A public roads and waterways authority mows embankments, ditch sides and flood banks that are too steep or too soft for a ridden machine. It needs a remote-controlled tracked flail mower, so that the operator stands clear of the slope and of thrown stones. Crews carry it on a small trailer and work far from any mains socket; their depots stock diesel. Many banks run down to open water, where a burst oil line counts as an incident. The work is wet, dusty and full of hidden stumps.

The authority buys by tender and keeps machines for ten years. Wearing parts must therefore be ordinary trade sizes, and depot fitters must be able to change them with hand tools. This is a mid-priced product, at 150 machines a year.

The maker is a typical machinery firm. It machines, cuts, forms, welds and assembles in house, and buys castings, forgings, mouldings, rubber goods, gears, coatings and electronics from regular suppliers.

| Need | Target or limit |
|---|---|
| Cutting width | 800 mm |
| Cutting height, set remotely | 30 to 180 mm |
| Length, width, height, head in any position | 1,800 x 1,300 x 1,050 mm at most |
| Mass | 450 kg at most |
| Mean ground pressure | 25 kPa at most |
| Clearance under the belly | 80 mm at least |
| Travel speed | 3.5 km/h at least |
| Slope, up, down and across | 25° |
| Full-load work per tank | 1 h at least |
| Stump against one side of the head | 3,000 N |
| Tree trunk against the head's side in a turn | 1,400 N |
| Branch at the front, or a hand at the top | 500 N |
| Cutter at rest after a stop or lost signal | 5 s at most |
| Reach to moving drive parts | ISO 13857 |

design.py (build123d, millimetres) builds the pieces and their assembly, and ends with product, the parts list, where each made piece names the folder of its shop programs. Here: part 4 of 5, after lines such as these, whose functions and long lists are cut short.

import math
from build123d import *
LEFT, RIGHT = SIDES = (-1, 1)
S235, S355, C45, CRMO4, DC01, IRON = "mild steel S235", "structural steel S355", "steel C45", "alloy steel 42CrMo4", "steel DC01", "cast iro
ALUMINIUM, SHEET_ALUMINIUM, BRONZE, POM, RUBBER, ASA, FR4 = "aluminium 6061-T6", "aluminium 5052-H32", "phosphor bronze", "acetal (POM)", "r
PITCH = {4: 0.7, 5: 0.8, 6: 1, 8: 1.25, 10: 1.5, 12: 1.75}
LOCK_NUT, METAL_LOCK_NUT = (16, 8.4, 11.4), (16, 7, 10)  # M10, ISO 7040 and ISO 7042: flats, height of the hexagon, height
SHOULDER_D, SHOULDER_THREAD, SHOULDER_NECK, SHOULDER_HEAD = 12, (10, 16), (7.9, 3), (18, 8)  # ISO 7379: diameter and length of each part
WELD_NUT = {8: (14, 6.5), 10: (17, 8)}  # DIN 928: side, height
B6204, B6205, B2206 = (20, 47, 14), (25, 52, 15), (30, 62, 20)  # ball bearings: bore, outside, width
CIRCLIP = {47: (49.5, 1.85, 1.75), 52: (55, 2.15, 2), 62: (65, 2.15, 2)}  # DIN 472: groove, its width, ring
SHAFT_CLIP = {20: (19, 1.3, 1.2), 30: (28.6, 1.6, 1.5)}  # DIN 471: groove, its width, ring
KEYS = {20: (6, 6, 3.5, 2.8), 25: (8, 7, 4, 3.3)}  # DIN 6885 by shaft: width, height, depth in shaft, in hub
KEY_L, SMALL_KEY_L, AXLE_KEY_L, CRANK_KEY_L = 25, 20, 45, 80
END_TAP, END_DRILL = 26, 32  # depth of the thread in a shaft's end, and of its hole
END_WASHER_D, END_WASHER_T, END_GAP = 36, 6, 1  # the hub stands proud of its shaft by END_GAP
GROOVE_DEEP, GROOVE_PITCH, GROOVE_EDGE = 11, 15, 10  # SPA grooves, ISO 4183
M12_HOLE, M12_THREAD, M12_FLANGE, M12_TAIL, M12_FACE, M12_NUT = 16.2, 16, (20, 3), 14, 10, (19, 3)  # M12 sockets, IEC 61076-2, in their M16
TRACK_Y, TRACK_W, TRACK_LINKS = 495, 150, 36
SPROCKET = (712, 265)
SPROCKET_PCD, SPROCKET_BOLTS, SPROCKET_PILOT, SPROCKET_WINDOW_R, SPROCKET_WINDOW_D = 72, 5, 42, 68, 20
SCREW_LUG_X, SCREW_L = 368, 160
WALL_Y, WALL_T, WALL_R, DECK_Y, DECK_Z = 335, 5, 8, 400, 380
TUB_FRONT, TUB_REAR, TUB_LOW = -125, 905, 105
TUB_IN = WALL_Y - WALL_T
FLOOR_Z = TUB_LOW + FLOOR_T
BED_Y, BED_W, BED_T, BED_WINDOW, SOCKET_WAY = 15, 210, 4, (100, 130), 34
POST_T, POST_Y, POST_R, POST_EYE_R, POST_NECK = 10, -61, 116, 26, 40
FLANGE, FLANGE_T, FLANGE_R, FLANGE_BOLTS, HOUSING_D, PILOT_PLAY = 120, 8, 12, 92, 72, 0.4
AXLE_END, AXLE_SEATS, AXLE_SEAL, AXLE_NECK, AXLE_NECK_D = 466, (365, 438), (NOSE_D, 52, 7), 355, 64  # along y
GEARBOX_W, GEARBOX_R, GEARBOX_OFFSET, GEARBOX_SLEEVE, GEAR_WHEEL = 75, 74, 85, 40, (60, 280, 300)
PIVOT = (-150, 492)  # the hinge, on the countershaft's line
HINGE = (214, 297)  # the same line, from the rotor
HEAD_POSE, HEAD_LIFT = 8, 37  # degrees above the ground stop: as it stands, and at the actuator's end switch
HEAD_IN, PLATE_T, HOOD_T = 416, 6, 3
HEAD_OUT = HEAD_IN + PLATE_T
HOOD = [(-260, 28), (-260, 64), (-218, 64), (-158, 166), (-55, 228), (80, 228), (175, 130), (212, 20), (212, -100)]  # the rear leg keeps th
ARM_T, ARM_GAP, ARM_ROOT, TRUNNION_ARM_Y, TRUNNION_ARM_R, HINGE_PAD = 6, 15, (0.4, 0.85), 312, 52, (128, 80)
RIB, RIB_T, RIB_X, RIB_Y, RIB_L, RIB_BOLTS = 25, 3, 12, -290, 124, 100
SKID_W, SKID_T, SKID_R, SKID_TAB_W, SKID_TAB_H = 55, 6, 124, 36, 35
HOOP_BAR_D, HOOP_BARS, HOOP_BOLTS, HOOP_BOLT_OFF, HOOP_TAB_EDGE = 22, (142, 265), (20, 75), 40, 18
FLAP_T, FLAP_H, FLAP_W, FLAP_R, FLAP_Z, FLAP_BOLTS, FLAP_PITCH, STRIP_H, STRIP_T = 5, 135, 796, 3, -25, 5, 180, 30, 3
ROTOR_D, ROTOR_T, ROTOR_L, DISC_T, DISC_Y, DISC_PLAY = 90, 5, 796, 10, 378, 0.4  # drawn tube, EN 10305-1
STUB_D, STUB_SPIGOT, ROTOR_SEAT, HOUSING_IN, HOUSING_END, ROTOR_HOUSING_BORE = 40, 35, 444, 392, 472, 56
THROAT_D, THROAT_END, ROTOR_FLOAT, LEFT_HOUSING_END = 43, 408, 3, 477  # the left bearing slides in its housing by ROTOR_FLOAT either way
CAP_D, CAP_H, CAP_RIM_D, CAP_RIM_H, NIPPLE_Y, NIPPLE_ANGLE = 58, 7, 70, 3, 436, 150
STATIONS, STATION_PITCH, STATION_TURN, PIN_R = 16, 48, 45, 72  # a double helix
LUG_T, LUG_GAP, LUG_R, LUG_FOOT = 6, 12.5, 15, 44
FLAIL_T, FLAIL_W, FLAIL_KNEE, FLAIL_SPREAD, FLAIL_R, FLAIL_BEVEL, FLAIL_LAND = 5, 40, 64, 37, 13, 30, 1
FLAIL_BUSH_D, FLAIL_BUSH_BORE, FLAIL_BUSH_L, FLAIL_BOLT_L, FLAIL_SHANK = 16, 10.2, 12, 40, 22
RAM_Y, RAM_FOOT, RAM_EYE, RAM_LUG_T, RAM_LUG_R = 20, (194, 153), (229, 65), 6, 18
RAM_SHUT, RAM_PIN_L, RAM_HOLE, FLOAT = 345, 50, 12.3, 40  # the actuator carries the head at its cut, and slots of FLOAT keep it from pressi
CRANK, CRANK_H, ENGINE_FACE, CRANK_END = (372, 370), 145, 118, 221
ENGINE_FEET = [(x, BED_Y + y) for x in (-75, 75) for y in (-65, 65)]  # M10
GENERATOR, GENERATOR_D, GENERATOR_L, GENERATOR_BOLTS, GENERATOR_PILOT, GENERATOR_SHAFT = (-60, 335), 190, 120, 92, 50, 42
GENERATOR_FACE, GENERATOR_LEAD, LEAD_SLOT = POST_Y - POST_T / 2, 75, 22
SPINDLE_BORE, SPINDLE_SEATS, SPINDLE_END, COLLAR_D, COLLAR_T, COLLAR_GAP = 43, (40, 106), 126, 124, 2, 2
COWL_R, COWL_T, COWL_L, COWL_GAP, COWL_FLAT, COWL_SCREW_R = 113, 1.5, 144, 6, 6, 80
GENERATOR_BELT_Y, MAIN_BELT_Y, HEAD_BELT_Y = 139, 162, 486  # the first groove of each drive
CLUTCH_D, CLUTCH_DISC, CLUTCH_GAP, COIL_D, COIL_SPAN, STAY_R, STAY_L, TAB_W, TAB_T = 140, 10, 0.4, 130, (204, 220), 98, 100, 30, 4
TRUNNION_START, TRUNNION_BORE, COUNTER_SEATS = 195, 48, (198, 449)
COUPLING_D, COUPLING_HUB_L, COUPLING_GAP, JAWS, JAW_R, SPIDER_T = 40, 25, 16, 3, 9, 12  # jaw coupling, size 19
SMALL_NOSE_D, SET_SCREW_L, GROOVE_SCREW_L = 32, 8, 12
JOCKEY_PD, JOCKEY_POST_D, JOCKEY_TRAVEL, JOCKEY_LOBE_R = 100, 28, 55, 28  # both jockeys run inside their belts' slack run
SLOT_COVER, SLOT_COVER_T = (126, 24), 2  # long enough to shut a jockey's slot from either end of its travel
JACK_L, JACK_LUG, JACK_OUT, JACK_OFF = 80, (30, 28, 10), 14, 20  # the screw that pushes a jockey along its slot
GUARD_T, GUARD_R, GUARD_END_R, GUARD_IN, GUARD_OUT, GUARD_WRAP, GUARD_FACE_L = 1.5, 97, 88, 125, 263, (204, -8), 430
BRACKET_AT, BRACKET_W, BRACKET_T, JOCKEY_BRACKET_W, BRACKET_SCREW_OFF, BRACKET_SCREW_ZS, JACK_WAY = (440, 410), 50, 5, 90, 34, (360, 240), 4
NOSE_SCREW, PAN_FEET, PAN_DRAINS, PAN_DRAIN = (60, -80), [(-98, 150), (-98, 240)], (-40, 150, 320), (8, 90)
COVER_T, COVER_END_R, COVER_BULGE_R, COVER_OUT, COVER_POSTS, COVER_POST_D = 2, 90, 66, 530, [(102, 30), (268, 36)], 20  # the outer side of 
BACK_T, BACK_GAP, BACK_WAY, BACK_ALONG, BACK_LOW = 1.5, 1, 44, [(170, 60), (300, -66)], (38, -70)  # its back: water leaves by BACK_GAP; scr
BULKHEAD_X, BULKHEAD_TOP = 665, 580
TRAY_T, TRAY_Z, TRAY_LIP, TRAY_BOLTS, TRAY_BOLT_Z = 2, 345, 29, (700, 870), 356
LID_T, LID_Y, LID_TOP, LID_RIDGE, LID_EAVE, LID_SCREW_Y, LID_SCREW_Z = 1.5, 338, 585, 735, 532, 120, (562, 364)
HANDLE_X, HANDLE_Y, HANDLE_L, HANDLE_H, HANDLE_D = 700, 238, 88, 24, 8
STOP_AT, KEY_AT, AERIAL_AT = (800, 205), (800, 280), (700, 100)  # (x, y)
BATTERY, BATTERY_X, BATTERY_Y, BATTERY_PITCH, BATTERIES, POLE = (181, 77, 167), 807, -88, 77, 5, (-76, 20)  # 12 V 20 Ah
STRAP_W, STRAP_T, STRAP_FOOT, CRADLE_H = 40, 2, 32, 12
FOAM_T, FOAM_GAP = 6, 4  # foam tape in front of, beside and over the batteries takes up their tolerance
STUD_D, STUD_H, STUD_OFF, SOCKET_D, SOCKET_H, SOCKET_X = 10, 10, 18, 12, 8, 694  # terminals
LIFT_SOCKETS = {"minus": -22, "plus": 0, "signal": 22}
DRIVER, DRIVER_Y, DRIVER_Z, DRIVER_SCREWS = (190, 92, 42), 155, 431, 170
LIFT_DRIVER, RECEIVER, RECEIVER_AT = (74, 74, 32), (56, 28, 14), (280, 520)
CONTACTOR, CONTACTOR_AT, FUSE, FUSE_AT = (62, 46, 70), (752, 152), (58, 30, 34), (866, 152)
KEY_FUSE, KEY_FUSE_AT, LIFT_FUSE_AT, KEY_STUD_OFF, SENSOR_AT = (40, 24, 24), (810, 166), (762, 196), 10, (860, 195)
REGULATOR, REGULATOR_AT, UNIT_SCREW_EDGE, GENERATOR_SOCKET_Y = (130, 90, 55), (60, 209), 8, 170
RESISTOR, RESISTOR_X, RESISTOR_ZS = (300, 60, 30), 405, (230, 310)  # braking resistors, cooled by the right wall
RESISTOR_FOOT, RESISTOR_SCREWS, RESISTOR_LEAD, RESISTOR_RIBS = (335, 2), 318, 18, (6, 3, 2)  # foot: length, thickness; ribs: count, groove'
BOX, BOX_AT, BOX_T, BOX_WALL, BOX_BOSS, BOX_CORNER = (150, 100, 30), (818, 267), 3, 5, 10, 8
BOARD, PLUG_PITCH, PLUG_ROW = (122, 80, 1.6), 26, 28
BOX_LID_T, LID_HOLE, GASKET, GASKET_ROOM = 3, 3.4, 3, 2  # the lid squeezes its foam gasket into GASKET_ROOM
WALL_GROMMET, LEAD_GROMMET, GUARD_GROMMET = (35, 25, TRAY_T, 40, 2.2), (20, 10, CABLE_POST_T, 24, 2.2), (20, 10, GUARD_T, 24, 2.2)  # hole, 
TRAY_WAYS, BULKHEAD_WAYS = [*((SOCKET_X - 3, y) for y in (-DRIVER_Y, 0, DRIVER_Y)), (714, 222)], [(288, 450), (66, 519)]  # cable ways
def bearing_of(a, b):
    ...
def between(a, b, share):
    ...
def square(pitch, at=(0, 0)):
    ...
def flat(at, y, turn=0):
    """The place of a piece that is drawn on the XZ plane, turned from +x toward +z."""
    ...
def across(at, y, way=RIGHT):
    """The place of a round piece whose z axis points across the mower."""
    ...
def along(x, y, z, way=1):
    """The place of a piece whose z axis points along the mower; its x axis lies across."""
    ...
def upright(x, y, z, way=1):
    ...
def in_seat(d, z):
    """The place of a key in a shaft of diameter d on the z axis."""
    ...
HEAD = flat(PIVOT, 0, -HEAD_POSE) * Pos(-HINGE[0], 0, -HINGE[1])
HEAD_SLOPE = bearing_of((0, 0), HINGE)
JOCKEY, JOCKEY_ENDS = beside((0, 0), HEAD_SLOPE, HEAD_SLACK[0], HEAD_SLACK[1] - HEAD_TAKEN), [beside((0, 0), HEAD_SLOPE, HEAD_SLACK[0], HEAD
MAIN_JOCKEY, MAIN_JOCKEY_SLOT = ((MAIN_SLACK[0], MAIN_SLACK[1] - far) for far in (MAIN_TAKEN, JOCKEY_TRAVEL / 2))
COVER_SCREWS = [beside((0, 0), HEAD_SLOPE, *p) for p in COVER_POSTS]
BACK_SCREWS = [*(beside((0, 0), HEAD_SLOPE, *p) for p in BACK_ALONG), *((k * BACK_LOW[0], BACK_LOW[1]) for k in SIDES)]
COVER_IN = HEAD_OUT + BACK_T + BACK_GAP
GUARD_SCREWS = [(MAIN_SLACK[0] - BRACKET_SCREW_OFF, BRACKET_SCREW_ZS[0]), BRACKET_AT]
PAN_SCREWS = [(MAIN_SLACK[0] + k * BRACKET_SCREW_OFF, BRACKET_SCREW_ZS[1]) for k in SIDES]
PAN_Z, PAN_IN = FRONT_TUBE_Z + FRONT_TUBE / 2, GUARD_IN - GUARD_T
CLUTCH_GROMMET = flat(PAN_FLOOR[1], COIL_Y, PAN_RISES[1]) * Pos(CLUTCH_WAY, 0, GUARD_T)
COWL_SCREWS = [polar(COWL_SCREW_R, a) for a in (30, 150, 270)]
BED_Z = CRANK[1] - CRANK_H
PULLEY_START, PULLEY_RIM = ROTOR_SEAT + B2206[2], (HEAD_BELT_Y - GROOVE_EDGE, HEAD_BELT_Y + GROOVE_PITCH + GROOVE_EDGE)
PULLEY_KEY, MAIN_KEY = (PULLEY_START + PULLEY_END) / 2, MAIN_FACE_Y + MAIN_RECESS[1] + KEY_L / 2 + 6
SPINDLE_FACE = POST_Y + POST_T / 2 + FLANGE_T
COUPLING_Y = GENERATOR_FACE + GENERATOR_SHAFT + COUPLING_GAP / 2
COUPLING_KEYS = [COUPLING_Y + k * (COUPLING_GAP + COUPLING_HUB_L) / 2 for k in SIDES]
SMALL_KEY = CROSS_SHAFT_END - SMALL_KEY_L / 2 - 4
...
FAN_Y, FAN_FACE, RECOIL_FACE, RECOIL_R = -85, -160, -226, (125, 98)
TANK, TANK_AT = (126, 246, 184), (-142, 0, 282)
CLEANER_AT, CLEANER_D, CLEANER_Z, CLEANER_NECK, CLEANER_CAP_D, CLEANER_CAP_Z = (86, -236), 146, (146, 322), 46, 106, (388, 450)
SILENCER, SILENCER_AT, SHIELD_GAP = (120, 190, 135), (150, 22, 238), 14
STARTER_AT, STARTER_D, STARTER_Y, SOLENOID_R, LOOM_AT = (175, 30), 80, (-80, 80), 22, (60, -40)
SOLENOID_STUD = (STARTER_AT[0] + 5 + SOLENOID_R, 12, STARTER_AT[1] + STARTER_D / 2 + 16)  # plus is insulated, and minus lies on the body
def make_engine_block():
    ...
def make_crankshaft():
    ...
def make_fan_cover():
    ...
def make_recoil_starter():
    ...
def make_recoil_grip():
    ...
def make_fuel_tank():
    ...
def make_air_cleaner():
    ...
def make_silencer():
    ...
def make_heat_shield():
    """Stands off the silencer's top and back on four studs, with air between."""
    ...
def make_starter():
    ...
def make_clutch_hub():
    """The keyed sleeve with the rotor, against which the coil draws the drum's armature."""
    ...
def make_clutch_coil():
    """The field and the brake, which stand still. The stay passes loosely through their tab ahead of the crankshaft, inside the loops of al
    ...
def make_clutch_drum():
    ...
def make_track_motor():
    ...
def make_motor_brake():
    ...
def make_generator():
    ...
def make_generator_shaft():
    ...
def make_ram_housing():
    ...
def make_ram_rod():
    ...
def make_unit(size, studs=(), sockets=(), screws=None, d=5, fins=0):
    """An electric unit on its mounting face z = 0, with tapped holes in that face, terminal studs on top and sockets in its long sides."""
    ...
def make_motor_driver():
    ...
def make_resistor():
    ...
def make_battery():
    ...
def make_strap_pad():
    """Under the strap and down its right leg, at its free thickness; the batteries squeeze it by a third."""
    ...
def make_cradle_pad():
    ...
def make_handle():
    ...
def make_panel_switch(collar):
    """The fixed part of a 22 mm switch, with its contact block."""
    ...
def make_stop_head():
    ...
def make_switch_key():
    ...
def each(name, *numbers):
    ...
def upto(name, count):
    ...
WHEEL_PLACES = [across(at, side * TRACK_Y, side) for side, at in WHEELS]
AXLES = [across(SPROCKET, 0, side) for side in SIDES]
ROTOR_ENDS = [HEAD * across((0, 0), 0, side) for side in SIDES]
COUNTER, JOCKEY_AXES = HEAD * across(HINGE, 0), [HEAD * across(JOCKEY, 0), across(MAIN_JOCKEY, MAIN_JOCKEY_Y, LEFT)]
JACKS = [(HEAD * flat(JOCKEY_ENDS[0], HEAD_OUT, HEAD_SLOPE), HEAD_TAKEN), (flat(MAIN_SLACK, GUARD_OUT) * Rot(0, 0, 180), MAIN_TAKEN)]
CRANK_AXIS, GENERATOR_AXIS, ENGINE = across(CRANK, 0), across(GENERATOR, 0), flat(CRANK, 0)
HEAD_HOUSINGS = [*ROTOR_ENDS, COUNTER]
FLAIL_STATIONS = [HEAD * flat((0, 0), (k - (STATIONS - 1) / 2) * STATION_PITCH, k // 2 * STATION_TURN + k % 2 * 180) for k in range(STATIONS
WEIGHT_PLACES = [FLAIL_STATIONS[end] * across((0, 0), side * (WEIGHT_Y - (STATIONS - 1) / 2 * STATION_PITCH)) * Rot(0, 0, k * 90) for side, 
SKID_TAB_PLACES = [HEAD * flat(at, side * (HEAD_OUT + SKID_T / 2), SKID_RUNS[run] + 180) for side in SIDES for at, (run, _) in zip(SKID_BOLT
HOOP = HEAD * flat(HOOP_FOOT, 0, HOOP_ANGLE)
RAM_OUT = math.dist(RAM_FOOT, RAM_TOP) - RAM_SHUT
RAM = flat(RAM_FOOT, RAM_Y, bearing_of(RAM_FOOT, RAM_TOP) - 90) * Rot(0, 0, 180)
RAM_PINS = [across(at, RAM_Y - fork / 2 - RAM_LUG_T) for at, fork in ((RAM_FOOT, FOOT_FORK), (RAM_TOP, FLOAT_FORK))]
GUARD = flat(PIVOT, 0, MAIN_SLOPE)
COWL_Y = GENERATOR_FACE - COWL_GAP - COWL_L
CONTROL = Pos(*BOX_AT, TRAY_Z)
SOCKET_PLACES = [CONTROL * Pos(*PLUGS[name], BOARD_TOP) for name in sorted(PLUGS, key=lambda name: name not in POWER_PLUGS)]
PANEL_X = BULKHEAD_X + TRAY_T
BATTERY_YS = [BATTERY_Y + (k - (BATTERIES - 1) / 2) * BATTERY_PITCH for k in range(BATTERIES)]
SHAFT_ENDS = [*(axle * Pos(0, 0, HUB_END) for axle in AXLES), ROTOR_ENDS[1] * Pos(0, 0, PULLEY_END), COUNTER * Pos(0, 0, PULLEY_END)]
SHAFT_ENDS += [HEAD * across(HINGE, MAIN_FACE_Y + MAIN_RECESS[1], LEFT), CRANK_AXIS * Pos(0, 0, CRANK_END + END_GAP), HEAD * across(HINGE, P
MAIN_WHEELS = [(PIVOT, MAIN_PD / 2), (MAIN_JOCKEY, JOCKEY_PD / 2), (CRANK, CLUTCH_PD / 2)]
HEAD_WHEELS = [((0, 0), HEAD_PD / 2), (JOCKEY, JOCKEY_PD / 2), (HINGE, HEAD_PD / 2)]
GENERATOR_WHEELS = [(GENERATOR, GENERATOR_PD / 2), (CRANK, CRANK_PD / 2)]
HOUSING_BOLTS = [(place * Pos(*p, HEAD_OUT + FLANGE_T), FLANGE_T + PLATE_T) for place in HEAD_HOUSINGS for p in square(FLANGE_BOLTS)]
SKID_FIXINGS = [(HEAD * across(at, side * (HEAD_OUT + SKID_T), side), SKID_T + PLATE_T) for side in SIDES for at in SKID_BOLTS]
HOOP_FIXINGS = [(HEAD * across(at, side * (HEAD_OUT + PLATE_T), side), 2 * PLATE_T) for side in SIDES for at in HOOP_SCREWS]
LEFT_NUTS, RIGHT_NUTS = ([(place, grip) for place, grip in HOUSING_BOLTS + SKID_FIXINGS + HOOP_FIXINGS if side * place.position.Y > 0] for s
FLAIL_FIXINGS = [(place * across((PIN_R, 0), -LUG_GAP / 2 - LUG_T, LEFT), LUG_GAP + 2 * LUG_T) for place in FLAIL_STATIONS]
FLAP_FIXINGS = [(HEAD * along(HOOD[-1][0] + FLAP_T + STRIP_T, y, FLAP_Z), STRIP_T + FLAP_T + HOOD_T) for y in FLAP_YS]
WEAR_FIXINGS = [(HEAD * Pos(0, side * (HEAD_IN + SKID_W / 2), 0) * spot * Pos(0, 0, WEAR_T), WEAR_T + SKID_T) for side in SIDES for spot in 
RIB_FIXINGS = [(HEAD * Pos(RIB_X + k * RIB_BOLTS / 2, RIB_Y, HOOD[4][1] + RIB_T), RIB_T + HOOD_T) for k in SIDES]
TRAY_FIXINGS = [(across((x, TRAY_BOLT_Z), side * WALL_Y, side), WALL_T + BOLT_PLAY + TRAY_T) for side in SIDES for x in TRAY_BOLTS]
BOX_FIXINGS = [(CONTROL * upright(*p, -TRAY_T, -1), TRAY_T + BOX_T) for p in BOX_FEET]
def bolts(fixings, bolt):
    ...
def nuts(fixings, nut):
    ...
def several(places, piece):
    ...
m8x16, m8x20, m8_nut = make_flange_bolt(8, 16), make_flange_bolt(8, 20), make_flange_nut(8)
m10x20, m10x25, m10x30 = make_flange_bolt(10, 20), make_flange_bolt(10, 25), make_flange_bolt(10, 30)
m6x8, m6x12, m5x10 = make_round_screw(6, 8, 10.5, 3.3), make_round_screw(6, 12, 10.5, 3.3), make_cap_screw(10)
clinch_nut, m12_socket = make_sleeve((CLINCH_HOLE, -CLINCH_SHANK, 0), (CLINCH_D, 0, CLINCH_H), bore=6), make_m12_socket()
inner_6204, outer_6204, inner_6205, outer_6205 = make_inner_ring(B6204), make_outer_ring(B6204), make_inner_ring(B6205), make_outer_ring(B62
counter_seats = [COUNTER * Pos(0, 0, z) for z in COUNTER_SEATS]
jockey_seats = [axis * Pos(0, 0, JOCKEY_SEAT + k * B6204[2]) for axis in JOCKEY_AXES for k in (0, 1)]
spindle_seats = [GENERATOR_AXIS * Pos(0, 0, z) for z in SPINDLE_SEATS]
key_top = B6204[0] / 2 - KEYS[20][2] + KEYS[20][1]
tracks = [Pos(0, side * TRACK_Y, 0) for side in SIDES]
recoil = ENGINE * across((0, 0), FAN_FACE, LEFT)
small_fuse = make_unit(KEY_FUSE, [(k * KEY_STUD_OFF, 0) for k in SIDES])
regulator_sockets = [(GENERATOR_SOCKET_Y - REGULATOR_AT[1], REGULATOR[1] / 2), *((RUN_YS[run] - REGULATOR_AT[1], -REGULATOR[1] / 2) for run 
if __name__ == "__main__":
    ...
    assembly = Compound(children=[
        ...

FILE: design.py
        *several([axle * Pos(GEARBOX_OFFSET, 0, 0) for axle in AXLES], make_track_motor()),  # Track motor
        *several([axle * Pos(GEARBOX_OFFSET, 0, 0) for axle in AXLES], make_motor_brake()),  # Motor brake
        *several([axle * Pos(*p, WALL_Y + FLANGE_T) for axle in AXLES for p in square(FLANGE_BOLTS)], m10x30),  # Gearbox bolt
        *several(tracks, make_track()),  # Rubber track

        HEAD * make_hood(),  # Hood-1
        HEAD * make_hood_stiffener(),  # Hood stiffener-1
        HEAD * Pos(0, -HEAD_IN - PLATE_T / 2, 0) * make_left_plate(),  # Left plate-1
        HEAD * Pos(0, HEAD_IN + PLATE_T / 2, 0) * make_right_plate(),  # Right plate-1
        HEAD * flat(between(*HOOD[5:7], 0.5), POST_Y, bearing_of(*HOOD[5:7])) * make_hinge_pad(),  # Hinge pad-1
        *several([HEAD * Pos(0, POST_Y + k * (ARM_GAP + ARM_T) / 2, 0) for k in SIDES], make_hinge_arm()),  # Hinge arm
        HEAD * Pos(0, TRUNNION_ARM_Y, 0) * make_trunnion_arm(),  # Trunnion arm-1
        *several([HEAD * Pos(0, RAM_Y + k * (FLOAT_FORK + RAM_LUG_T) / 2, 0) for k in SIDES], make_ram_lug()),  # Actuator lug
        HEAD * across(HINGE, POST_Y) * make_hinge_pin(),  # Hinge pin-1
        HEAD * Pos(RIB_X, RIB_Y, HOOD[4][1]) * make_hood_rib(),  # Hood rib-1
        *bolts(RIB_FIXINGS, m8x16),  # Rib bolt
        *nuts(RIB_FIXINGS, m8_nut),  # Rib nut
        *several([HEAD * Pos(0, side * (HEAD_IN + SKID_W / 2), 0) for side in SIDES], make_skid_sole()),  # Skid sole
        *several(SKID_TAB_PLACES, make_skid_tab()),  # Skid tab
        *bolts(SKID_FIXINGS, m10x20),  # Skid bolt
        *several([HEAD * Pos(0, side * (HEAD_IN + SKID_W / 2), 0) for side in SIDES], make_wear_strip()),  # Wear strip
        *bolts(WEAR_FIXINGS, make_flange_bolt(8, 25)),  # Wear bolt
        *nuts(WEAR_FIXINGS, m8_nut),  # Wear nut
        HOOP * make_front_hoop(),  # Front hoop-1
        *several([HOOP * Pos(far, 0, 0) for far in HOOP_BARS], make_hoop_bar()),  # Hoop bar
        *several([HOOP * Pos(0, side * (HEAD_OUT + PLATE_T / 2), 0) for side in SIDES], make_hoop_tab()),  # Hoop tab
        *bolts(HOOP_FIXINGS, m10x20),  # Hoop bolt
        HEAD * along(HOOD[-1][0], 0, FLAP_Z) * make_rear_flap(),  # Rear flap-1
        HEAD * along(HOOD[-1][0] + FLAP_T, 0, FLAP_Z) * make_flap_strip(),  # Flap strip-1
        *bolts(FLAP_FIXINGS, m8x20),  # Flap bolt
        *nuts(FLAP_FIXINGS, m8_nut),  # Flap nut
        *several([place * Pos(0, 0, HEAD_OUT) for place in HEAD_HOUSINGS], make_bearing_flange()),  # Bearing flange
        *bolts(HOUSING_BOLTS, m10x25),  # Housing bolt
        *nuts(LEFT_NUTS + RIGHT_NUTS, make_weld_nut(10)),  # Plate weld nut
        ROTOR_ENDS[0] * make_floating_housing(),  # Floating housing-1
        ROTOR_ENDS[1] * make_rotor_housing(),  # Rotor housing-1
        *several([end * Pos(0, 0, ROTOR_SEAT) for end in ROTOR_ENDS], make_inner_ring(B2206)),  # Rotor bearing inner
        *several([end * Pos(0, 0, ROTOR_SEAT) for end in ROTOR_ENDS], make_outer_ring(B2206)),  # Rotor bearing outer
        ROTOR_ENDS[1] * Pos(0, 0, PULLEY_START) * make_circlip(B2206[1]),  # Rotor circlip-1
        ROTOR_ENDS[0] * Pos(0, 0, PULLEY_START) * make_shaft_clip(B2206[0]),  # Stub circlip-1
        *several([end * Rot(0, 0, NIPPLE_ANGLE) * along(HOUSING_D / 2, 0, NIPPLE_Y) for end in ROTOR_ENDS], make_grease_nipple()),  # Grease nipple
        ROTOR_ENDS[0] * Pos(0, 0, LEFT_HOUSING_END) * make_bearing_cap(),  # Bearing cap-1
        ROTOR_ENDS[1] * make_rotor_tube(),  # Rotor tube-1
        *several([end * Pos(0, 0, DISC_Y) for end in ROTOR_ENDS], make_rotor_disc()),  # Rotor disc
        ROTOR_ENDS[0] * make_left_stub(),  # Left stub-1
        ROTOR_ENDS[1] * make_drive_stub(),  # Drive stub-1
        *several(WEIGHT_PLACES, make_balance_weight()),  # Balance weight
        *several([place * Pos(0, k * (LUG_GAP + LUG_T) / 2, 0) for place in FLAIL_STATIONS for k in SIDES], make_flail_lug()),  # Flail lug
        *several([place * across((PIN_R, 0), 0) for place in FLAIL_STATIONS], make_flail_bush()),  # Flail bush
        *several([place * across((PIN_R, 0), k * (LUG_GAP / 2 - FLAIL_T) / 2, k) for place in FLAIL_STATIONS for k in SIDES], make_flail()),  # Flail
        *bolts(FLAIL_FIXINGS, make_hex_bolt(10, FLAIL_BOLT_L)),  # Flail bolt
        *nuts(FLAIL_FIXINGS, make_lock_nut(*METAL_LOCK_NUT)),  # Flail nut

        COUNTER * make_trunnion(),  # Trunnion-1
        COUNTER * make_countershaft(),  # Countershaft-1
        *several(counter_seats, inner_6205),  # Countershaft bearing inner
        *several(counter_seats, outer_6205),  # Countershaft bearing outer
        COUNTER * Pos(0, 0, PULLEY_START) * make_circlip(B6205[1]),  # Countershaft circlip-1
        COUNTER * make_main_pulley(),  # Main pulley-1
        *several([ROTOR_ENDS[1], COUNTER], make_head_pulley()),  # Head pulley
        *several([ROTOR_ENDS[1] * in_seat(25, PULLEY_KEY), COUNTER * in_seat(25, PULLEY_KEY), COUNTER * in_seat(25, MAIN_KEY)], make_key(25, KEY_L)),  # Pulley key
        *several(SHAFT_ENDS, make_end_washer()),  # End washer
        *several([end * Pos(0, 0, END_WASHER_T) for end in SHAFT_ENDS], m10x25),  # End bolt
        JOCKEY_AXES[0] * make_jockey_post(),  # Jockey post-1
        JOCKEY_AXES[1] * make_long_jockey_post(),  # Long jockey post-1
        *several(JOCKEY_AXES, make_jockey()),  # Jockey pulley
        *several(jockey_seats, inner_6204),  # Jockey bearing inner
        *several(jockey_seats, outer_6204),  # Jockey bearing outer
        *several([axis * Pos(0, 0, JOCKEY_CLIP) for axis in JOCKEY_AXES], make_circlip(B6204[1])),  # Jockey circlip
        *several([axis * Pos(0, 0, JOCKEY_CLIP) for axis in JOCKEY_AXES], make_shaft_clip(B6204[0])),  # Post circlip
        *several([HEAD * flat(JOCKEY, HEAD_IN - SLOT_COVER_T / 2, HEAD_SLOPE + 90), flat(MAIN_JOCKEY, GUARD_OUT + BRACKET_T + SLOT_COVER_T / 2, 90)], make_slot_cover()),  # Slot cover
        *several([HEAD * across(JOCKEY, HEAD_IN - SLOT_COVER_T, LEFT), across(MAIN_JOCKEY, GUARD_OUT + BRACKET_T + SLOT_COVER_T)], m10x25),  # Jockey bolt
        *several([place * Pos(0, 0, JACK_OFF) for place, _ in JACKS], make_jack_lug()),  # Jack lug
        *several([place * Pos(0, JACK_OUT, JOCKEY_POST_D / 2 - taken + JACK_L) for place, taken in JACKS], make_hex_bolt(10, JACK_L)),  # Jack screw
        *several([place * Pos(0, JACK_OUT, JACK_OFF + JACK_LUG[2]) for place, _ in JACKS], hexagon(16, 8.4, 10)),  # Jack nut
        *several([HEAD * across(at, HEAD_IN, LEFT) for at in COVER_SCREWS], m10x25),  # Post bolt
        *several([HEAD * across(at, 0) for at in COVER_SCREWS], make_cover_post()),  # Cover post
        HEAD * Pos(0, HEAD_OUT + BACK_T / 2, 0) * make_cover_back(),  # Belt cover back-1
        *several([HEAD * across(at, HEAD_OUT + BACK_T) for at in BACK_SCREWS], m6x8),  # Back screw
        HEAD * Pos(0, (COVER_IN + COVER_OUT) / 2, 0) * make_cover_band(),  # Belt cover band-1
        HEAD * Pos(0, COVER_OUT - COVER_T / 2, 0) * make_cover_face(),  # Belt cover face-1
        *several([HEAD * across(at, COVER_OUT) for at in COVER_SCREWS], m10x20),  # Belt cover bolt
        *several([HEAD * Pos(0, HEAD_BELT_Y + k * GROOVE_PITCH, 0) for k in (0, 1)], make_belt(HEAD_WHEELS)),  # Head belt
        *several([Pos(0, MAIN_BELT_Y + k * GROOVE_PITCH, 0) for k in (0, 1)], make_belt(MAIN_WHEELS)),  # Main belt
        Pos(0, GENERATOR_BELT_Y, 0) * make_belt(GENERATOR_WHEELS),  # Generator belt-1
        GUARD * Pos(0, (GUARD_IN + GUARD_OUT) / 2, 0) * make_guard_band(),  # Guard band-1
        GUARD * Pos(0, GUARD_IN + GUARD_T / 2, 0) * make_guard_face(),  # Guard face-1
        GUARD * Pos(0, GUARD_OUT - GUARD_T / 2, 0) * make_guard_back(),  # Guard back-1
        Location() * make_pan_band(),  # Pan band-1
        Pos(0, PAN_IN + GUARD_T / 2, 0) * make_pan_face(),  # Pan face-1
        Pos(0, GUARD_OUT - GUARD_T / 2, 0) * make_pan_back(),  # Pan back-1
        *several([*(across(at, GUARD_OUT - GUARD_T, LEFT) for at in GUARD_SCREWS + PAN_SCREWS), across(on_guard(*NOSE_SCREW), GUARD_IN + GUARD_T)], clinch_nut),  # Guard nut
        *several([across(at, GUARD_OUT + BRACKET_T) for at in GUARD_SCREWS + PAN_SCREWS], m6x12),  # Guard screw
        *several([*(Pos(*at, PAN_Z + GUARD_T) for at in PAN_FEET), across(on_guard(*NOSE_SCREW), PAN_IN, LEFT)], m6x8),  # Pan screw
        CLUTCH_GROMMET * make_grommet(*GUARD_GROMMET),  # Guard grommet-1

        ENGINE * make_engine_block(),  # Engine block-1
        CRANK_AXIS * make_crankshaft(),  # Crankshaft-1
        ENGINE * make_fan_cover(),  # Engine fan cover-1
        recoil * make_recoil_starter(),  # Recoil starter-1
        recoil * Rot(0, 0, 157) * along(RECOIL_R[1] + 32, 0, FAN_FACE - RECOIL_FACE - 22) * Rot(0, 0, 90) * make_recoil_grip(),  # Recoil grip-1
        ENGINE * Pos(*TANK_AT) * make_fuel_tank(),  # Fuel tank-1
        ENGINE * Pos(*CLEANER_AT, 0) * make_air_cleaner(),  # Air cleaner-1
        ENGINE * Pos(*SILENCER_AT) * make_silencer(),  # Silencer-1
        ENGINE * Pos(*SILENCER_AT) * make_heat_shield(),  # Heat shield-1
        ENGINE * across(STARTER_AT, 0) * make_starter(),  # Starter motor-1
        ENGINE * along(*SOLENOID_STUD) * make_sleeve((16, 0, SOCKET_H)),  # Starter terminal-1
        ENGINE * along(CRANKCASE[6][0], -35, -45, -1) * make_sleeve((24, 0, 14), (34, 14, 36)),  # Oil cap-1
        ENGINE * along(CRANKCASE[6][0], 70, 95, -1) * make_sleeve((30, 0, 12), (42, 12, 24)),  # Governor actuator-1
        *several([upright(CRANK[0] + x, y, BED_Z - BED_T, -1) for x, y in ENGINE_FEET], m10x25),  # Engine bolt
        CRANK_AXIS * in_seat(25, (GENERATOR_BELT_Y - GROOVE_EDGE + CRANK_END) / 2) * make_key(25, CRANK_KEY_L),  # Crank key-1
        CRANK_AXIS * make_crank_pulley(),  # Crank pulley-1
        CRANK_AXIS * make_clutch_hub(),  # Clutch hub-1
        CRANK_AXIS * make_clutch_drum(),  # Clutch drum-1

        CRANK_AXIS * make_clutch_coil(),  # Clutch coil-1
        CRANK_AXIS * Pos(-STAY_R, 0, ENGINE_FACE) * make_shoulder_screw(STAY_L),  # Clutch stay-1

        across(GENERATOR, GENERATOR_FACE, LEFT) * make_generator(),  # Generator-1
        GENERATOR_AXIS * make_generator_shaft(),  # Generator shaft-1
        *several([across(at, SPINDLE_FACE) for at in square(GENERATOR_BOLTS, GENERATOR)], make_flange_bolt(8, 30)),  # Generator bolt
        flat(GENERATOR, COWL_Y + COWL_L / 2) * make_cowl_band(),  # Cowl band-1
        flat(GENERATOR, COWL_Y + COWL_T / 2) * make_cowl_face(),  # Cowl face-1
        *several([across(GENERATOR, COWL_Y, LEFT) * Pos(*p) for p in COWL_SCREWS], m6x12),  # Cowl screw
        *several([GENERATOR_AXIS * upright(0, 0, COUPLING_Y, k) for k in SIDES], make_coupling_hub()),  # Coupling hub
        GENERATOR_AXIS * Pos(0, 0, COUPLING_Y) * make_spider(),  # Coupling spider-1
        flat(GENERATOR, SPINDLE_FACE - FLANGE_T / 2) * make_spindle_flange(),  # Spindle flange-1
        GENERATOR_AXIS * make_spindle_tube(),  # Spindle tube-1
        GENERATOR_AXIS * Pos(0, 0, PAN_IN - COLLAR_GAP - COLLAR_T / 2) * make_spindle_collar(),  # Spindle collar-1
        *several(spindle_seats, inner_6204),  # Spindle bearing inner
        *several(spindle_seats, outer_6204),  # Spindle bearing outer
        spindle_seats[1] * Pos(0, 0, B6204[2]) * make_circlip(B6204[1]),  # Spindle circlip-1
        GENERATOR_AXIS * make_cross_shaft(),  # Cross shaft-1
        GENERATOR_AXIS * make_generator_pulley(),  # Generator pulley-1
        *several([GENERATOR_AXIS * in_seat(20, z) for z in (*COUPLING_KEYS, SMALL_KEY)], make_key(20, SMALL_KEY_L)),  # Small key
        *several([GENERATOR_AXIS * along(key_top + SET_SCREW_L, 0, z) for z in COUPLING_KEYS], make_sleeve((6, -SET_SCREW_L, 0))),  # Set screw
        GENERATOR_AXIS * along(key_top + GROOVE_SCREW_L, 0, GENERATOR_BELT_Y) * make_sleeve((5, -GROOVE_SCREW_L, 0)),  # Pulley set screw-1

        RAM * make_ram_housing(),  # Actuator-1
        RAM * Pos(0, 0, RAM_OUT) * make_ram_rod(),  # Actuator rod-1
        *several(RAM_PINS, make_shoulder_screw(RAM_PIN_L)),  # Actuator screw
        *several([pin * upright(0, 0, 0, -1) for pin in RAM_PINS], make_lock_nut(*LOCK_NUT)),  # Actuator nut

        Location() * make_tray(),  # Battery tray-1
        *bolts(TRAY_FIXINGS, m8x16),  # Tray bolt
        *nuts(TRAY_FIXINGS, make_weld_nut(8)),  # Tray weld nut
        *several([*(along(PANEL_X, k * LID_SCREW_Y, LID_SCREW_Z[0]) for k in SIDES), *(upright(BATTERY_X, STRAP_Y + y, TRAY_Z - TRAY_T, -1) for y in STRAP_SCREWS)], clinch_nut),  # Tray clinch nut
        *several([*(Pos(*at, TRAY_Z) for at in TRAY_WAYS), *(along(PANEL_X, *at) for at in BULKHEAD_WAYS)], make_grommet(*WALL_GROMMET)),  # Tray grommet
        Pos(CRADLE_X, STRAP_Y, TRAY_Z) * make_battery_cradle(),  # Battery cradle-1
        along(BATTERY_X - BATTERY[0] / 2 - FOAM_GAP, STRAP_Y, TRAY_Z + CRADLE_H / 2 + STRAP_T) * make_cradle_pad(),  # Cradle pad-1
        *several([Pos(BATTERY_X, y, BATTERY_Z) for y in BATTERY_YS], make_battery()),  # Battery
        Pos(BATTERY_X, STRAP_Y, TRAY_Z) * make_battery_strap(),  # Battery strap-1
        Pos(BATTERY_X, STRAP_Y, TRAY_Z) * make_strap_pad(),  # Strap pad-1
        *several([Pos(BATTERY_X, STRAP_Y + y, TRAY_Z + STRAP_T) for y in STRAP_SCREWS], m6x12),  # Strap screw
        *several([along(PANEL_X, side * DRIVER_Y, DRIVER_Z) for side in SIDES], make_motor_driver()),  # Motor driver
        *several([along(BULKHEAD_X, side * DRIVER_Y + k * DRIVER_SCREWS / 2, DRIVER_Z, -1) for side in SIDES for k in SIDES], make_hex_bolt(6, 12)),  # Driver screw
        along(PANEL_X, 0, DRIVER_Z) * make_unit(LIFT_DRIVER, sockets=[*((y, LIFT_DRIVER[1] / 2) for y in LIFT_SOCKETS.values()), (0, -LIFT_DRIVER[1] / 2)], fins=6),  # Lift driver-1
        along(PANEL_X, *RECEIVER_AT) * make_unit(RECEIVER, sockets=[(k * RECEIVER[0] / 5, RECEIVER[1] / 2) for k in SIDES]),  # Receiver-1
        Pos(*CONTACTOR_AT, TRAY_Z) * make_unit(CONTACTOR, [(-STUD_OFF, 0), (STUD_OFF, 0), (0, STUD_OFF - 3)]),  # Contactor-1
        Pos(*FUSE_AT, TRAY_Z) * make_unit(FUSE, [(-STUD_OFF, 0), (STUD_OFF, 0)]),  # Fuse holder-1
        Pos(*SENSOR_AT, TRAY_Z) * make_unit(FUSE, [(k * STUD_OFF, 0) for k in (-1, 0, 1)]),  # Charge sensor-1
        Pos(*KEY_FUSE_AT, TRAY_Z) * small_fuse,  # Key fuse holder-1
        Pos(*LIFT_FUSE_AT, TRAY_Z) * small_fuse,  # Lift fuse holder-1
        Pos(*REGULATOR_AT, FLOOR_Z) * Rot(0, 0, 90) * make_unit(REGULATOR, sockets=regulator_sockets, fins=7),  # Regulator-1
        *several([across((RESISTOR_X, z), TUB_IN, LEFT) for z in RESISTOR_ZS], make_resistor()),  # Braking resistor
        *several([across(at, TUB_IN - RESISTOR_FOOT[1], LEFT) for at in RESISTOR_HOLES], m5x10),  # Resistor screw
        *several([along(BULKHEAD_X, *p, -1) for p in BULKHEAD_SCREWS], m5x10),  # Bulkhead screw
        *several([upright(*p, TRAY_Z - TRAY_T, -1) for p in TRAY_SCREWS], m5x10),  # Tray screw
        *several([upright(*p, TUB_LOW, -1) for p in REGULATOR_SCREWS], m5x10),  # Regulator screw
        CONTROL * make_control_box(),  # Control box-1
        *bolts(BOX_FIXINGS, m5x10),  # Box screw
        *nuts(BOX_FIXINGS, hexagon(8, 4.7, 5)),  # Box nut
        CONTROL * Pos(0, 0, BOX[2] - GASKET_ROOM) * make_box_gasket(),  # Box gasket-1
        CONTROL * Pos(0, 0, BOARD_TOP - BOARD[2]) * make_control_board(),  # Control board-1
        *several(SOCKET_PLACES[: len(POWER_PLUGS)], m12_socket),  # Power socket
        *several(SOCKET_PLACES[len(POWER_PLUGS) :], m12_socket),  # Signal socket
        CONTROL * Pos(0, 0, BOX[2]) * make_box_lid(),  # Box lid-1
        *several([CONTROL * Pos(*p, BOX[2] + BOX_LID_T) for p in BOX_POSTS], make_round_screw(2.9, 13, 5.5, 2.4)),  # Box lid screw
        *several([place * Pos(0, 0, M12_TAIL + BOX_LID_T) for place in SOCKET_PLACES], hexagon(*M12_NUT, M12_THREAD)),  # Socket nut
        Location() * make_rear_cover(),  # Rear cover-1
        *several([Pos(0, side * (LID_Y + LID_T / 2), 0) for side in SIDES], make_cover_side()),  # Cover side
        *several([*(along(BULKHEAD_X - LID_T, k * LID_SCREW_Y, LID_SCREW_Z[0], -1) for k in SIDES), *(along(TUB_REAR + LID_T, k * LID_SCREW_Y, LID_SCREW_Z[1]) for k in SIDES)], m6x8),  # Cover screw
        *several([Pos(HANDLE_X, side * HANDLE_Y, LID_TOP) for side in SIDES], make_handle()),  # Handle
        *several([upright(HANDLE_X, side * HANDLE_Y + k * HANDLE_L / 2, LID_TOP - LID_T, -1) for side in SIDES for k in SIDES], m5x10),  # Handle screw
        on_roof(STOP_AT) * make_panel_switch(11),  # Stop button-1
        on_roof(STOP_AT) * make_stop_head(),  # Stop button head-1
        on_roof(KEY_AT) * make_panel_switch(9),  # Key switch-1
        on_roof(KEY_AT) * make_switch_key(),  # Key switch key-1
        *several([on_roof(at) for at in (STOP_AT, KEY_AT)], make_sleeve((29, -LID_T - 6, -LID_T), bore=22)),  # Switch nut
        Pos(*AERIAL_AT, LID_TOP) * make_sleeve((6, -10, 0), (13, 0, 22), (8, 22, 105)),  # Aerial-1
        upright(*AERIAL_AT, LID_TOP - LID_T, -1) * hexagon(10, 3.2, 6),  # Aerial nut-1
    ])

    # ------------------------------------------------------------ pieces
    RED, BLACK, SILVER, GOLD = "#e3102f paint", "black paint", "#b9bcc4 paint", "#cdb45a zinc"
    MADE = {
        (S235, RED): ["Cross tube", "Front tube", "Gusset", "Engine bed", "Cable post", "Guard bracket", "Jockey bracket", "Jack lug",
                      "Track beam", "Beam web", "Screw lug", "Idler fork", "Push bar", "Hood", "Hood rib", "Flap strip", "Wear strip", "Slot cover", "Battery tray", "Battery cradle", "Battery strap"],
        (S355, RED): ["Floor pan", "Left wall", "Right wall", "Centre post", "Side post", "Actuator foot", "Left plate", "Right plate", "Hood stiffener", "Hinge pad", "Hinge arm", "Trunnion arm", "Actuator lug", "Skid sole", "Skid tab", "Hoop tab"],
        (S235, SILVER): ["Cage hoop", "Cage tie", "Cage foot", "Front hoop", "Hoop bar"],
        (S355, BLACK): ["Rotor tube", "Rotor disc", "Left stub", "Drive stub", "Flail lug", "Balance weight"],
        (S355, GOLD): ["Bearing flange", "Axle housing", "Trunnion", "End washer", "Spindle flange", "Spindle tube", "Spindle collar"],
        (S355, "zinc steel"): ["Wheel hub", "Roller disc", "Idler"],
        (S355, "#6a6c72 paint"): ["Rotor housing", "Floating housing"],
        (C45, GOLD): ["Wheel axle", "Idler axle", "Sprocket hub", "Jockey post", "Long jockey post", "Cover post"],
        (C45, "blackened steel"): ["Sprocket axle", "Countershaft", "Cross shaft", "Hinge pin", "Flail bush"],
        (C45, "#3a4252 paint"): ["Sprocket"],
        (CRMO4, BLACK): ["Flail"],
        (IRON, "blackened steel"): ["Head pulley", "Crank pulley", "Generator pulley", "Jockey pulley"],
        (ALUMINIUM, "#f0607c paint"): ["Main pulley"],
        (DC01, BLACK): ["Belt cover band", "Belt cover face", "Belt cover back", "Guard band", "Guard face", "Guard back", "Pan band", "Pan face", "Pan back"],
        (DC01, SILVER): ["Cowl band", "Cowl face"],
        (DC01, RED): ["Rear cover", "Cover side"],
        (BRONZE, "bronze"): ["Hinge bush", "Trunnion bush"],
        (POM, "black plastic"): ["Bearing cap"],
        (RUBBER, "black rubber"): ["Rear flap"],
        (ASA, "grey plastic"): ["Control box"],
        (SHEET_ALUMINIUM, "aluminium"): ["Box lid"],
        (FR4, "green plastic"): ["Control board"],
    }
    pieces = {name: {"folder": name.lower().replace(" ", "_"), "material": material, "finish": finish} for (material, finish), names in MADE.items() for name in names}
    pieces["Axle flange"] = pieces["Bearing flange"]

    def buy(names, what, material=None, finish=None, grams=None, **more):
        entry = {"bought": what, "material": material, "finish": finish, "grams": grams, **more}
        pieces.update({name: {key: value for key, value in entry.items() if value} for name in names.split(", ")})

    def thread(d, start, end, male=False, pitch=None):
        return {"male": male, "d": d, "pitch": pitch or PITCH[d], "from": list(start), "to": list(end)}

    def tapped(d, places, z, deep):
        return [thread(d, (*p, z), (*p, z + deep)) for p in places]

    for names, d, length in [("Rib bolt, Tray bolt", 8, 16), ("Cage bolt, Flap bolt", 8, 20), ("Wear bolt", 8, 25), ("Generator bolt", 8, 30), ("Skid bolt, Hoop bolt, Belt cover bolt", 10, 20), ("Gearbox bolt", 10, 30),
                             ("Sprocket bolt, Housing bolt, End bolt, Post bolt, Jockey bolt, Engine bolt", 10, 25), ("Axle bolt", 12, 25)]:
        buy(names, f"hex flange bolt M{d} x {length}, class 8.8, zinc plated, with locking patch, DIN 6921", "steel, class 8.8", GOLD, threads=[thread(d, (0, 0, -2 * PITCH[d]), (0, 0, -length), True)])
    buy("Cage nut, Rib nut, Flap nut, Wear nut", "flange nut M8, smooth, class 8, zinc plated, DIN 6923", "steel, class 8", GOLD, threads=tapped(8, [(0, 0)], 0, 8))
    for name, d in [("Tray weld nut", 8), ("Plate weld nut", 10)]:
        buy(name, f"square weld nut M{d}, DIN 928, plain steel", S235, RED, threads=tapped(d, [(0, 0)], 0, WELD_NUT[d][1]))
    buy("Tension screw", f"ISO4017 M12x{SCREW_L}", finish=GOLD)
    buy("Tension nut", "ISO4032 M12", finish=GOLD)
    buy("Jack screw", f"ISO4017 M10x{JACK_L}", finish=GOLD)
    buy("Jack nut", "ISO4032 M10", finish=GOLD)
    buy("Flail bolt", f"hex head bolt M10 x {FLAIL_BOLT_L} for flails, plain shank {FLAIL_SHANK}, class 10.9, zinc flake", "steel, class 10.9", "zinc steel", 36, threads=[thread(10, (0, 0, -FLAIL_SHANK), (0, 0, -FLAIL_BOLT_L), True)])
    buy("Flail nut", "all-metal lock nut M10, class 10, ISO 7042", "steel, class 10", "zinc steel", 12, threads=tapped(10, [(0, 0)], 0, METAL_LOCK_NUT[2]))
    buy("Driver screw", "ISO4017 M6x12", finish=GOLD)
    buy("Guard screw, Cowl screw, Strap screw", "ISO7380 M6x12")
    buy("Cover screw, Pan screw, Back screw", "ISO7380 M6x8")
    buy("Bulkhead screw, Tray screw, Regulator screw, Resistor screw, Box screw, Handle screw", "ISO4762 M5x10")
    buy("Box nut", "ISO4032 M5")
    buy("Aerial nut", "ISO4035 M6")
    buy("Set screw", f"ISO4026 M6x{SET_SCREW_L}")
    buy("Pulley set screw", f"ISO4026 M5x{GROOVE_SCREW_L}")
    buy("Box lid screw", "TAPPING 2.9x13")
    buy("Guard nut, Tray clinch nut, Pan clinch nut", "CLINCH M6")
    for names, kind, size, grams in [(("Wheel", "Jockey", "Spindle"), "deep groove ball bearing 6204-2RS C3", B6204, (33, 73)), (("Axle", "Countershaft"), "deep groove ball bearing 6205-2RS C3", B6205, (43, 85)),
                                     (("Rotor",), "self-aligning ball bearing 2206-2RS C3", B2206, (80, 180))]:
        for ring, weight in zip(("inner", "outer"), grams):
            buy(", ".join(f"{name} bearing {ring}" for name in names), "{}, {} x {} x {}".format(kind, *size), "bearing steel 100Cr6", "bright steel", weight)
    for names, bore in [("Wheel circlip, Jockey circlip, Spindle circlip", 47), ("Axle circlip, Countershaft circlip", 52), ("Rotor circlip", 62)]:
        buy(names, "bore circlip DIN 472 {0} x {3}, groove {1} x {2}".format(bore, *CIRCLIP[bore]), "spring steel", "blackened spring steel", flexible=True)
    for name, d, grams in [("Post circlip", 20, 1.3), ("Stub circlip", 30, 3.2)]:
        buy(name, "shaft circlip DIN 471 {0} x {3}, groove {1} x {2}".format(d, *SHAFT_CLIP[d]), "spring steel", "blackened spring steel", grams, flexible=True)
    for names, size, length in [("Axle key", "8 x 7", AXLE_KEY_L), ("Pulley key", "8 x 7", KEY_L), ("Crank key", "8 x 7", CRANK_KEY_L), ("Small key", "6 x 6", SMALL_KEY_L)]:
        buy(names, f"parallel key DIN6885 A {size} x {length}, steel C45", C45, "bright steel")
    buy("Axle seal", "rotary shaft seal {} x {} x {}, type A, nbr".format(*AXLE_SEAL), "rubber", "black rubber", 15)
    buy("Grease nipple, Hinge nipple", "short grease nipple M6, cone head", "zinc steel", "zinc steel", 3, threads=[thread(6, (0, 0, -5.5), (0, 0, 0), True)])
    for name, length, grams in [("Actuator screw", RAM_PIN_L, 68), ("Clutch stay", STAY_L, 112)]:
        buy(name, f"shoulder screw 12 x {length}, M10, ISO 7379, 12.9", "alloy steel 12.9", "blackened steel", grams, threads=[thread(10, (0, 0, -SHOULDER_NECK[1]), (0, 0, -SHOULDER_THREAD[1]), True)])
    buy("Actuator nut", "ISO7040 M10")
    for name, size, grams in [("Tray grommet", WALL_GROMMET, 5), ("Lead grommet", LEAD_GROMMET, 3), ("Guard grommet", GUARD_GROMMET, 2)]:
        buy(name, "rubber grommet for a {0} mm hole, {0} x {1}, {2} mm panel".format(*size), "rubber", "black rubber", grams, flexible=True)
    for name, kind in [("Power socket", "T, 4 pins, 63 V, 12 A"), ("Signal socket", "A, 5 pins, 60 V, 4 A")]:
        buy(name, f"circular connector M12 {kind}, rear mount, with solder pins and O-ring", "nickel-plated brass", "chrome", 18, threads=[thread(M12_THREAD, (0, 0, M12_TAIL), (0, 0, M12_TAIL + M12_FACE), True, 1.5)])
    buy("Socket nut", "hex lock nut M16x1.5, {} across flats, {} high".format(*M12_NUT), "nickel-plated brass", "chrome", 3, threads=[thread(M12_THREAD, (0, 0, 0), (0, 0, M12_NUT[1]), pitch=1.5)])
    buy("Rubber track", f"rubber track belt {TRACK_W} x 60 x {TRACK_LINKS}, steel cords and drive links", "rubber", "#3d3a39 rubber", 11000, flexible=True)
    for name, length in [("Main belt", 1532), ("Head belt", 1157), ("Generator belt", 1150)]:
        buy(name, f"cogged V-belt XPA {length}, 12.7 x 10", "rubber", "black rubber", round(0.11 * length), flexible=True)
    buy("Coupling hub", "jaw coupling hub, size 19, bore 20 with keyway", "aluminium", "aluminium", 70,
        threads=[thread(6, (B6204[0] / 2 + KEYS[20][3], 0, (COUPLING_GAP + COUPLING_HUB_L) / 2), (COUPLING_D / 2, 0, (COUPLING_GAP + COUPLING_HUB_L) / 2))])
    buy("Coupling spider", "jaw coupling spider, size 19, 98 Shore A, 17 N m", "TPU", "red plastic", 7)
    buy("Handle", f"bow handle 8 mm, {HANDLE_L} mm centres, M5", "steel", "chrome", 50, threads=tapped(5, [(0, k * HANDLE_L / 2) for k in SIDES], 0, 12))

    DIESEL = "air-cooled diesel engine 192F, 498 cc, 9.6 kW at 3600 rpm, shaft 25 mm, with 12 V starter, charging coil, fuel solenoid, oil switch and governor actuator"
    buy("Engine block", DIESEL, "cast aluminium", "aluminium", 34000, threads=[*tapped(10, ENGINE_FEET, -CRANK_H, END_TAP), thread(10, (-STAY_R, ENGINE_FACE, 0), (-STAY_R, ENGINE_FACE - END_TAP, 0))])
    buy("Crankshaft", DIESEL, "forged steel", "steel", 840, threads=tapped(10, [(0, 0)], CRANK_END, -END_TAP))
    for name, material, finish, grams in [("Engine fan cover", "steel", RED, 1900), ("Recoil starter", "steel", RED, 1100), ("Recoil grip", "rubber", "black rubber", 60), ("Fuel tank", "steel", "#ee3a58 paint", 2000),
                                          ("Air cleaner", "steel", "#55555a paint", 1800), ("Silencer", "steel", "#3c3a38 paint", 2600), ("Starter motor", "steel", BLACK, 3200), ("Oil cap", "PA6", "orange plastic", 30),
                                          ("Governor actuator", "PA6", "red plastic", 200), ("Heat shield", "steel", "zinc steel", 380), ("Starter terminal", "bakelite", "black plastic", 10)]:
        buy(name, DIESEL, material, finish, grams)
    ENGINE_PARTS = [f"{name}-1" for name, piece in pieces.items() if piece.get("bought") == DIESEL]
    CLUTCH = "electromagnetic clutch with brake, 12 V 4 A, 140 N m, brake 10 N m, bore 25, two SPA grooves 120"
    for name, finish, grams in [("Clutch hub", "steel", 1200), ("Clutch drum", "zinc steel", 2200), ("Clutch coil", "zinc steel", 1200)]:
        buy(name, CLUTCH, "steel", finish, grams)
    DYNAMO = "permanent-magnet generator 70 V 3000 W at 4500 rpm, three-phase, shaft 20 mm"
    buy("Generator", DYNAMO, "aluminium", "aluminium", 9400, threads=tapped(8, square(GENERATOR_BOLTS), 0, 18) + tapped(6, COWL_SCREWS, COWL_GAP + COWL_L - COWL_T, -14))
    buy("Generator shaft", DYNAMO, "steel", "steel", 360)
    GEARMOTOR = "brushless gear motor 48 V 1500 W 3000 rpm, gearbox 27:1 with hollow shaft 25, Hall sensors, spring brake 48 V 8 N m"
    buy("Gearbox", GEARMOTOR, "cast aluminium", "aluminium", 5400, threads=tapped(10, square(FLANGE_BOLTS), TUB_IN, -END_TAP))
    buy("Gearbox output", GEARMOTOR, "steel", "steel", 420)
    buy("Track motor", GEARMOTOR, "aluminium", BLACK, 6700)
    buy("Motor brake", GEARMOTOR, "steel", "zinc steel", 1400)
    ACTUATOR = "electric linear actuator 48 V 5 A, 6000 N, holds 16 kN, 14 mm/s, stroke 150, self-locking, plain eyes, end switches"
    buy("Actuator", ACTUATOR, "aluminium and zinc", "aluminium", 3600)
    buy("Actuator rod", ACTUATOR, "stainless steel", "chrome", 900)
    buy("Battery", "sealed lead-acid battery 12 V 20 Ah, 181 x 77 x 167", "ABS", "black plastic", 5900)
    for name, width, t, grams in [("Strap pad", STRAP_W, FOAM_T, 16), ("Cradle pad", CRADLE_H - 2 * STRAP_T, FOAM_T, 3), ("Box gasket", GASKET, GASKET, 1)]:
        buy(name, f"self-adhesive EPDM foam tape {width} x {t}", "foam", "black rubber", grams)
    buy("Braking resistor", "aluminium-housed braking resistor 3 ohm 500 W, 335 x 60 x 30, IP65, with thermal switch 120 C", "aluminium", "aluminium", 1050)
    buy("Motor driver", "brushless motor driver 48 V, 37 A, 60 A peak, Hall inputs, brake output, 25 A braking chopper", "aluminium", "aluminium", 800, threads=tapped(6, [(k * DRIVER_SCREWS / 2, 0) for k in SIDES], 0, 12))
    for name, what, size, material, finish, grams in [("Lift driver", "reversing DC motor driver 48 V 10 A, with soft start and current limit, sealed", LIFT_DRIVER, "aluminium", "aluminium", 250),
                                                      ("Receiver", "radio receiver 2.4 GHz, 8 channels, PPM output with fail-safe, 5 V", RECEIVER, "ABS", "black plastic", 25),
                                                      ("Contactor", "DC contactor 48 V 100 A, coil 12 V 10 W", CONTACTOR, "PA6", "black plastic", 430),
                                                      ("Fuse holder", "fuse holder with bolt-down fuse 80 V 100 A", FUSE, "PA6", "black plastic", 70),
                                                      ("Charge sensor", "battery current and temperature sensor 150 A", FUSE, "PA6", "black plastic", 90),
                                                      ("Key fuse holder", "fuse holder with blade fuse 32 V 10 A", KEY_FUSE, "PA6", "black plastic", 25),
                                                      ("Lift fuse holder", "fuse holder with blade fuse 80 V 10 A", KEY_FUSE, "PA6", "black plastic", 25),
                                                      ("Regulator", "three-phase rectifier and charge regulator 56 V 60 A, with input for a battery sensor, sealed", REGULATOR, "aluminium", "aluminium", 900)]:
        buy(name, what, material, finish, grams, threads=tapped(5, unit_screws(size), 0, 12))
    neck = [thread(22, (0, 0, -13), (0, 0, -0.5), True, 1.5)]
    STOP, KEY = "latching mushroom stop switch, 22 mm hole, 2 NC, 10 A", "off-on key switch, 22 mm hole, 1 NO, 60 V 10 A"
    buy("Stop button", STOP, "PA6", "yellow plastic", 30, threads=neck)
    buy("Stop button head", STOP, "PA6", "red plastic", 14)
    buy("Key switch", KEY, "PA6", "black plastic", 28, threads=neck)
    buy("Key switch key", KEY, "zinc alloy", "chrome", 22)
    buy("Switch nut", "panel nut M22 x 1.5", "PA6", "grey plastic", 4, threads=[thread(22, (0, 0, -LID_T - 6), (0, 0, -LID_T), pitch=1.5)])
    buy("Aerial", "stub aerial 2.4 GHz, M6 panel stud", "ABS", "black plastic", 15, threads=[thread(6, (0, 0, -10), (0, 0, 0), True)])

    # ------------------------------------------------------------ bodies and joints
    HANDS = {1: "left", 2: "right"}
    WHEEL_NAMES = [f"{hand} {wheel}" for hand in HANDS.values() for wheel in ("idler", "roller 1", "roller 2", "roller 3")]
    WHEEL_RIMS = [discs for k in HANDS for discs in ([f"Idler-{k}"], *(each("Roller disc", 2 * n - 1, 2 * n) for n in range(3 * k - 2, 3 * k + 1)))]
    WHEEL_AXLES = [axle for k in HANDS for axle in (f"Idler axle-{k}", *each("Wheel axle", *range(3 * k - 2, 3 * k + 1)))]
    FLAILS, PLATE_NUTS = upto("Flail", 2 * STATIONS), upto("Plate weld nut", len(LEFT_NUTS + RIGHT_NUTS))

    def pair(name, k):
        return each(name, 2 * k - 1, 2 * k)

    def run_of(name, k, count):
        return each(name, *range((k - 1) * count + 1, k * count + 1))

    def copies(**counts):
        return [copy for name, count in counts.items() for copy in upto(name.replace("_", " "), count)]

    bodies = {
        "chassis": ["Floor pan-1"],
        "head": copies(Hood=1, Hood_stiffener=1, Left_plate=1, Right_plate=1, Hinge_pad=1, Hinge_arm=2, Trunnion_arm=1, Actuator_lug=2, Hinge_pin=1, Hood_rib=1, Rib_bolt=2, Rib_nut=2, Skid_sole=2, Skid_tab=6, Skid_bolt=6, Wear_strip=2, Wear_bolt=4, Wear_nut=4,
                       Front_hoop=1, Hoop_bar=2, Hoop_tab=2, Hoop_bolt=4, Rear_flap=1, Flap_strip=1, Flap_bolt=FLAP_BOLTS, Flap_nut=FLAP_BOLTS, Bearing_flange=3, Housing_bolt=12, Plate_weld_nut=len(PLATE_NUTS),
                       Floating_housing=1, Rotor_housing=1, Rotor_bearing_outer=2, Rotor_circlip=1, Grease_nipple=2, Bearing_cap=1, Trunnion=1, Countershaft_bearing_outer=2, Countershaft_circlip=1, Jockey_post=1,
                       Jockey_bearing_inner=2, Post_circlip=1, Slot_cover=1, Jockey_bolt=1, Jack_lug=1, Jack_screw=1, Jack_nut=1, Post_bolt=2, Cover_post=2, Belt_cover_band=1, Belt_cover_face=1, Belt_cover_bolt=2, Head_belt=2,
                       Belt_cover_back=1, Back_screw=len(BACK_SCREWS))
        + ["End washer-7", "End bolt-7"],
        "float pin": ["Actuator screw-2", "Actuator nut-2"],
        "rotor": copies(Rotor_tube=1, Rotor_disc=2, Left_stub=1, Drive_stub=1, Balance_weight=4, Flail_lug=2 * STATIONS, Flail_bush=STATIONS, Flail_bolt=STATIONS, Flail_nut=STATIONS, Rotor_bearing_inner=2, Stub_circlip=1)
        + ["Head pulley-1", "Pulley key-1", "End washer-3", "End bolt-3"],
        "countershaft": copies(Countershaft=1, Countershaft_bearing_inner=2, Main_pulley=1) + ["Head pulley-2", *each("Pulley key", 2, 3), *each("End washer", 4, 5), *each("End bolt", 4, 5)],
        **{name: [f"Jockey pulley-{k}", *pair("Jockey bearing outer", k), f"Jockey circlip-{k}"] for k, name in enumerate(("jockey", "main jockey"), 1)},
        "crankshaft": copies(Crankshaft=1, Crank_key=1, Crank_pulley=1, Clutch_hub=1, Clutch_drum=1) + ["End washer-6", "End bolt-6"],
        "generator": copies(Generator_shaft=1, Coupling_hub=2, Coupling_spider=1, Cross_shaft=1, Generator_pulley=1, Small_key=3, Set_screw=2, Pulley_set_screw=1, Spindle_bearing_inner=2),
        "actuator": ["Actuator-1"],
        "actuator rod": ["Actuator rod-1"],
        **{f"{hand} sprocket": [*(f"{name}-{k}" for name in ("Sprocket", "Sprocket hub", "Sprocket axle", "Gearbox output", "End washer", "End bolt")), *pair("Axle bearing inner", k), *pair("Axle key", k),
                                *run_of("Sprocket bolt", k, SPROCKET_BOLTS)] for k, hand in HANDS.items()},
        **{name: [f"Wheel hub-{k}", *discs, *pair("Wheel bearing outer", k), f"Wheel circlip-{k}"] for k, (name, discs) in enumerate(zip(WHEEL_NAMES, WHEEL_RIMS), 1)},
        **{copy.lower(): [copy] for copy in FLAILS},
    }

    def hinge(name, on, place, moves=None, **more):
        return {"name": name, "type": "hinge", "on": on, "moves": moves or name, "at": list(place.position), "axis": [0, 1, 0], **more}

    def ram_length(lift):
        eye = flat(PIVOT, 0, -lift) * flat((RAM_EYE[0] - HINGE[0], RAM_EYE[1] - HINGE[1]), 0)
        return math.dist(RAM_FOOT, tuple(eye.position)[::2])

    def towards(place, way):
        return list((place * Pos(*way)).position - place.position)

    RAM_RANGE = [round(ram_length(lift) - ram_length(HEAD_POSE), 1) for lift in (0, HEAD_LIFT)]

    joints = [
        *(hinge(f"{hand} sprocket", "chassis", across(SPROCKET, side * TRACK_Y)) for side, hand in zip(SIDES, HANDS.values())),
        *(hinge(name, "chassis", place) for name, place in zip(WHEEL_NAMES, WHEEL_PLACES)),
        hinge("lift", "chassis", across(PIVOT, POST_Y), "head", range=[-HEAD_POSE, HEAD_LIFT - HEAD_POSE]),
        hinge("actuator", "chassis", RAM),
        {"name": "ram", "type": "slide", "on": "actuator", "moves": "actuator rod", "at": list(RAM.position), "axis": towards(RAM, (0, 0, 1)), "range": RAM_RANGE},
        {"name": "float", "type": "slide", "on": "head", "moves": "float pin", "at": list(RAM_PINS[1].position), "axis": towards(HEAD, (1, 0, 0)), "range": [0, FLOAT], "holds_by": "load"},
        hinge("crankshaft", "chassis", across(CRANK, ENGINE_FACE)),
        hinge("generator", "chassis", across(GENERATOR, GENERATOR_FACE)),
        hinge("countershaft", "head", across(PIVOT, COUNTER_SEATS[0])),
        hinge("rotor", "head", HEAD),
        hinge("jockey", "head", JOCKEY_AXES[0] * Pos(0, 0, HEAD_BELT_Y)),
        hinge("main jockey", "chassis", JOCKEY_AXES[1] * Pos(0, 0, HEAD_BELT_Y)),
        *(hinge(copy.lower(), "rotor", FLAIL_STATIONS[k // 2] * Pos(PIN_R, 0, 0), slack=True, holds_by="load") for k, copy in enumerate(FLAILS)),
    ]
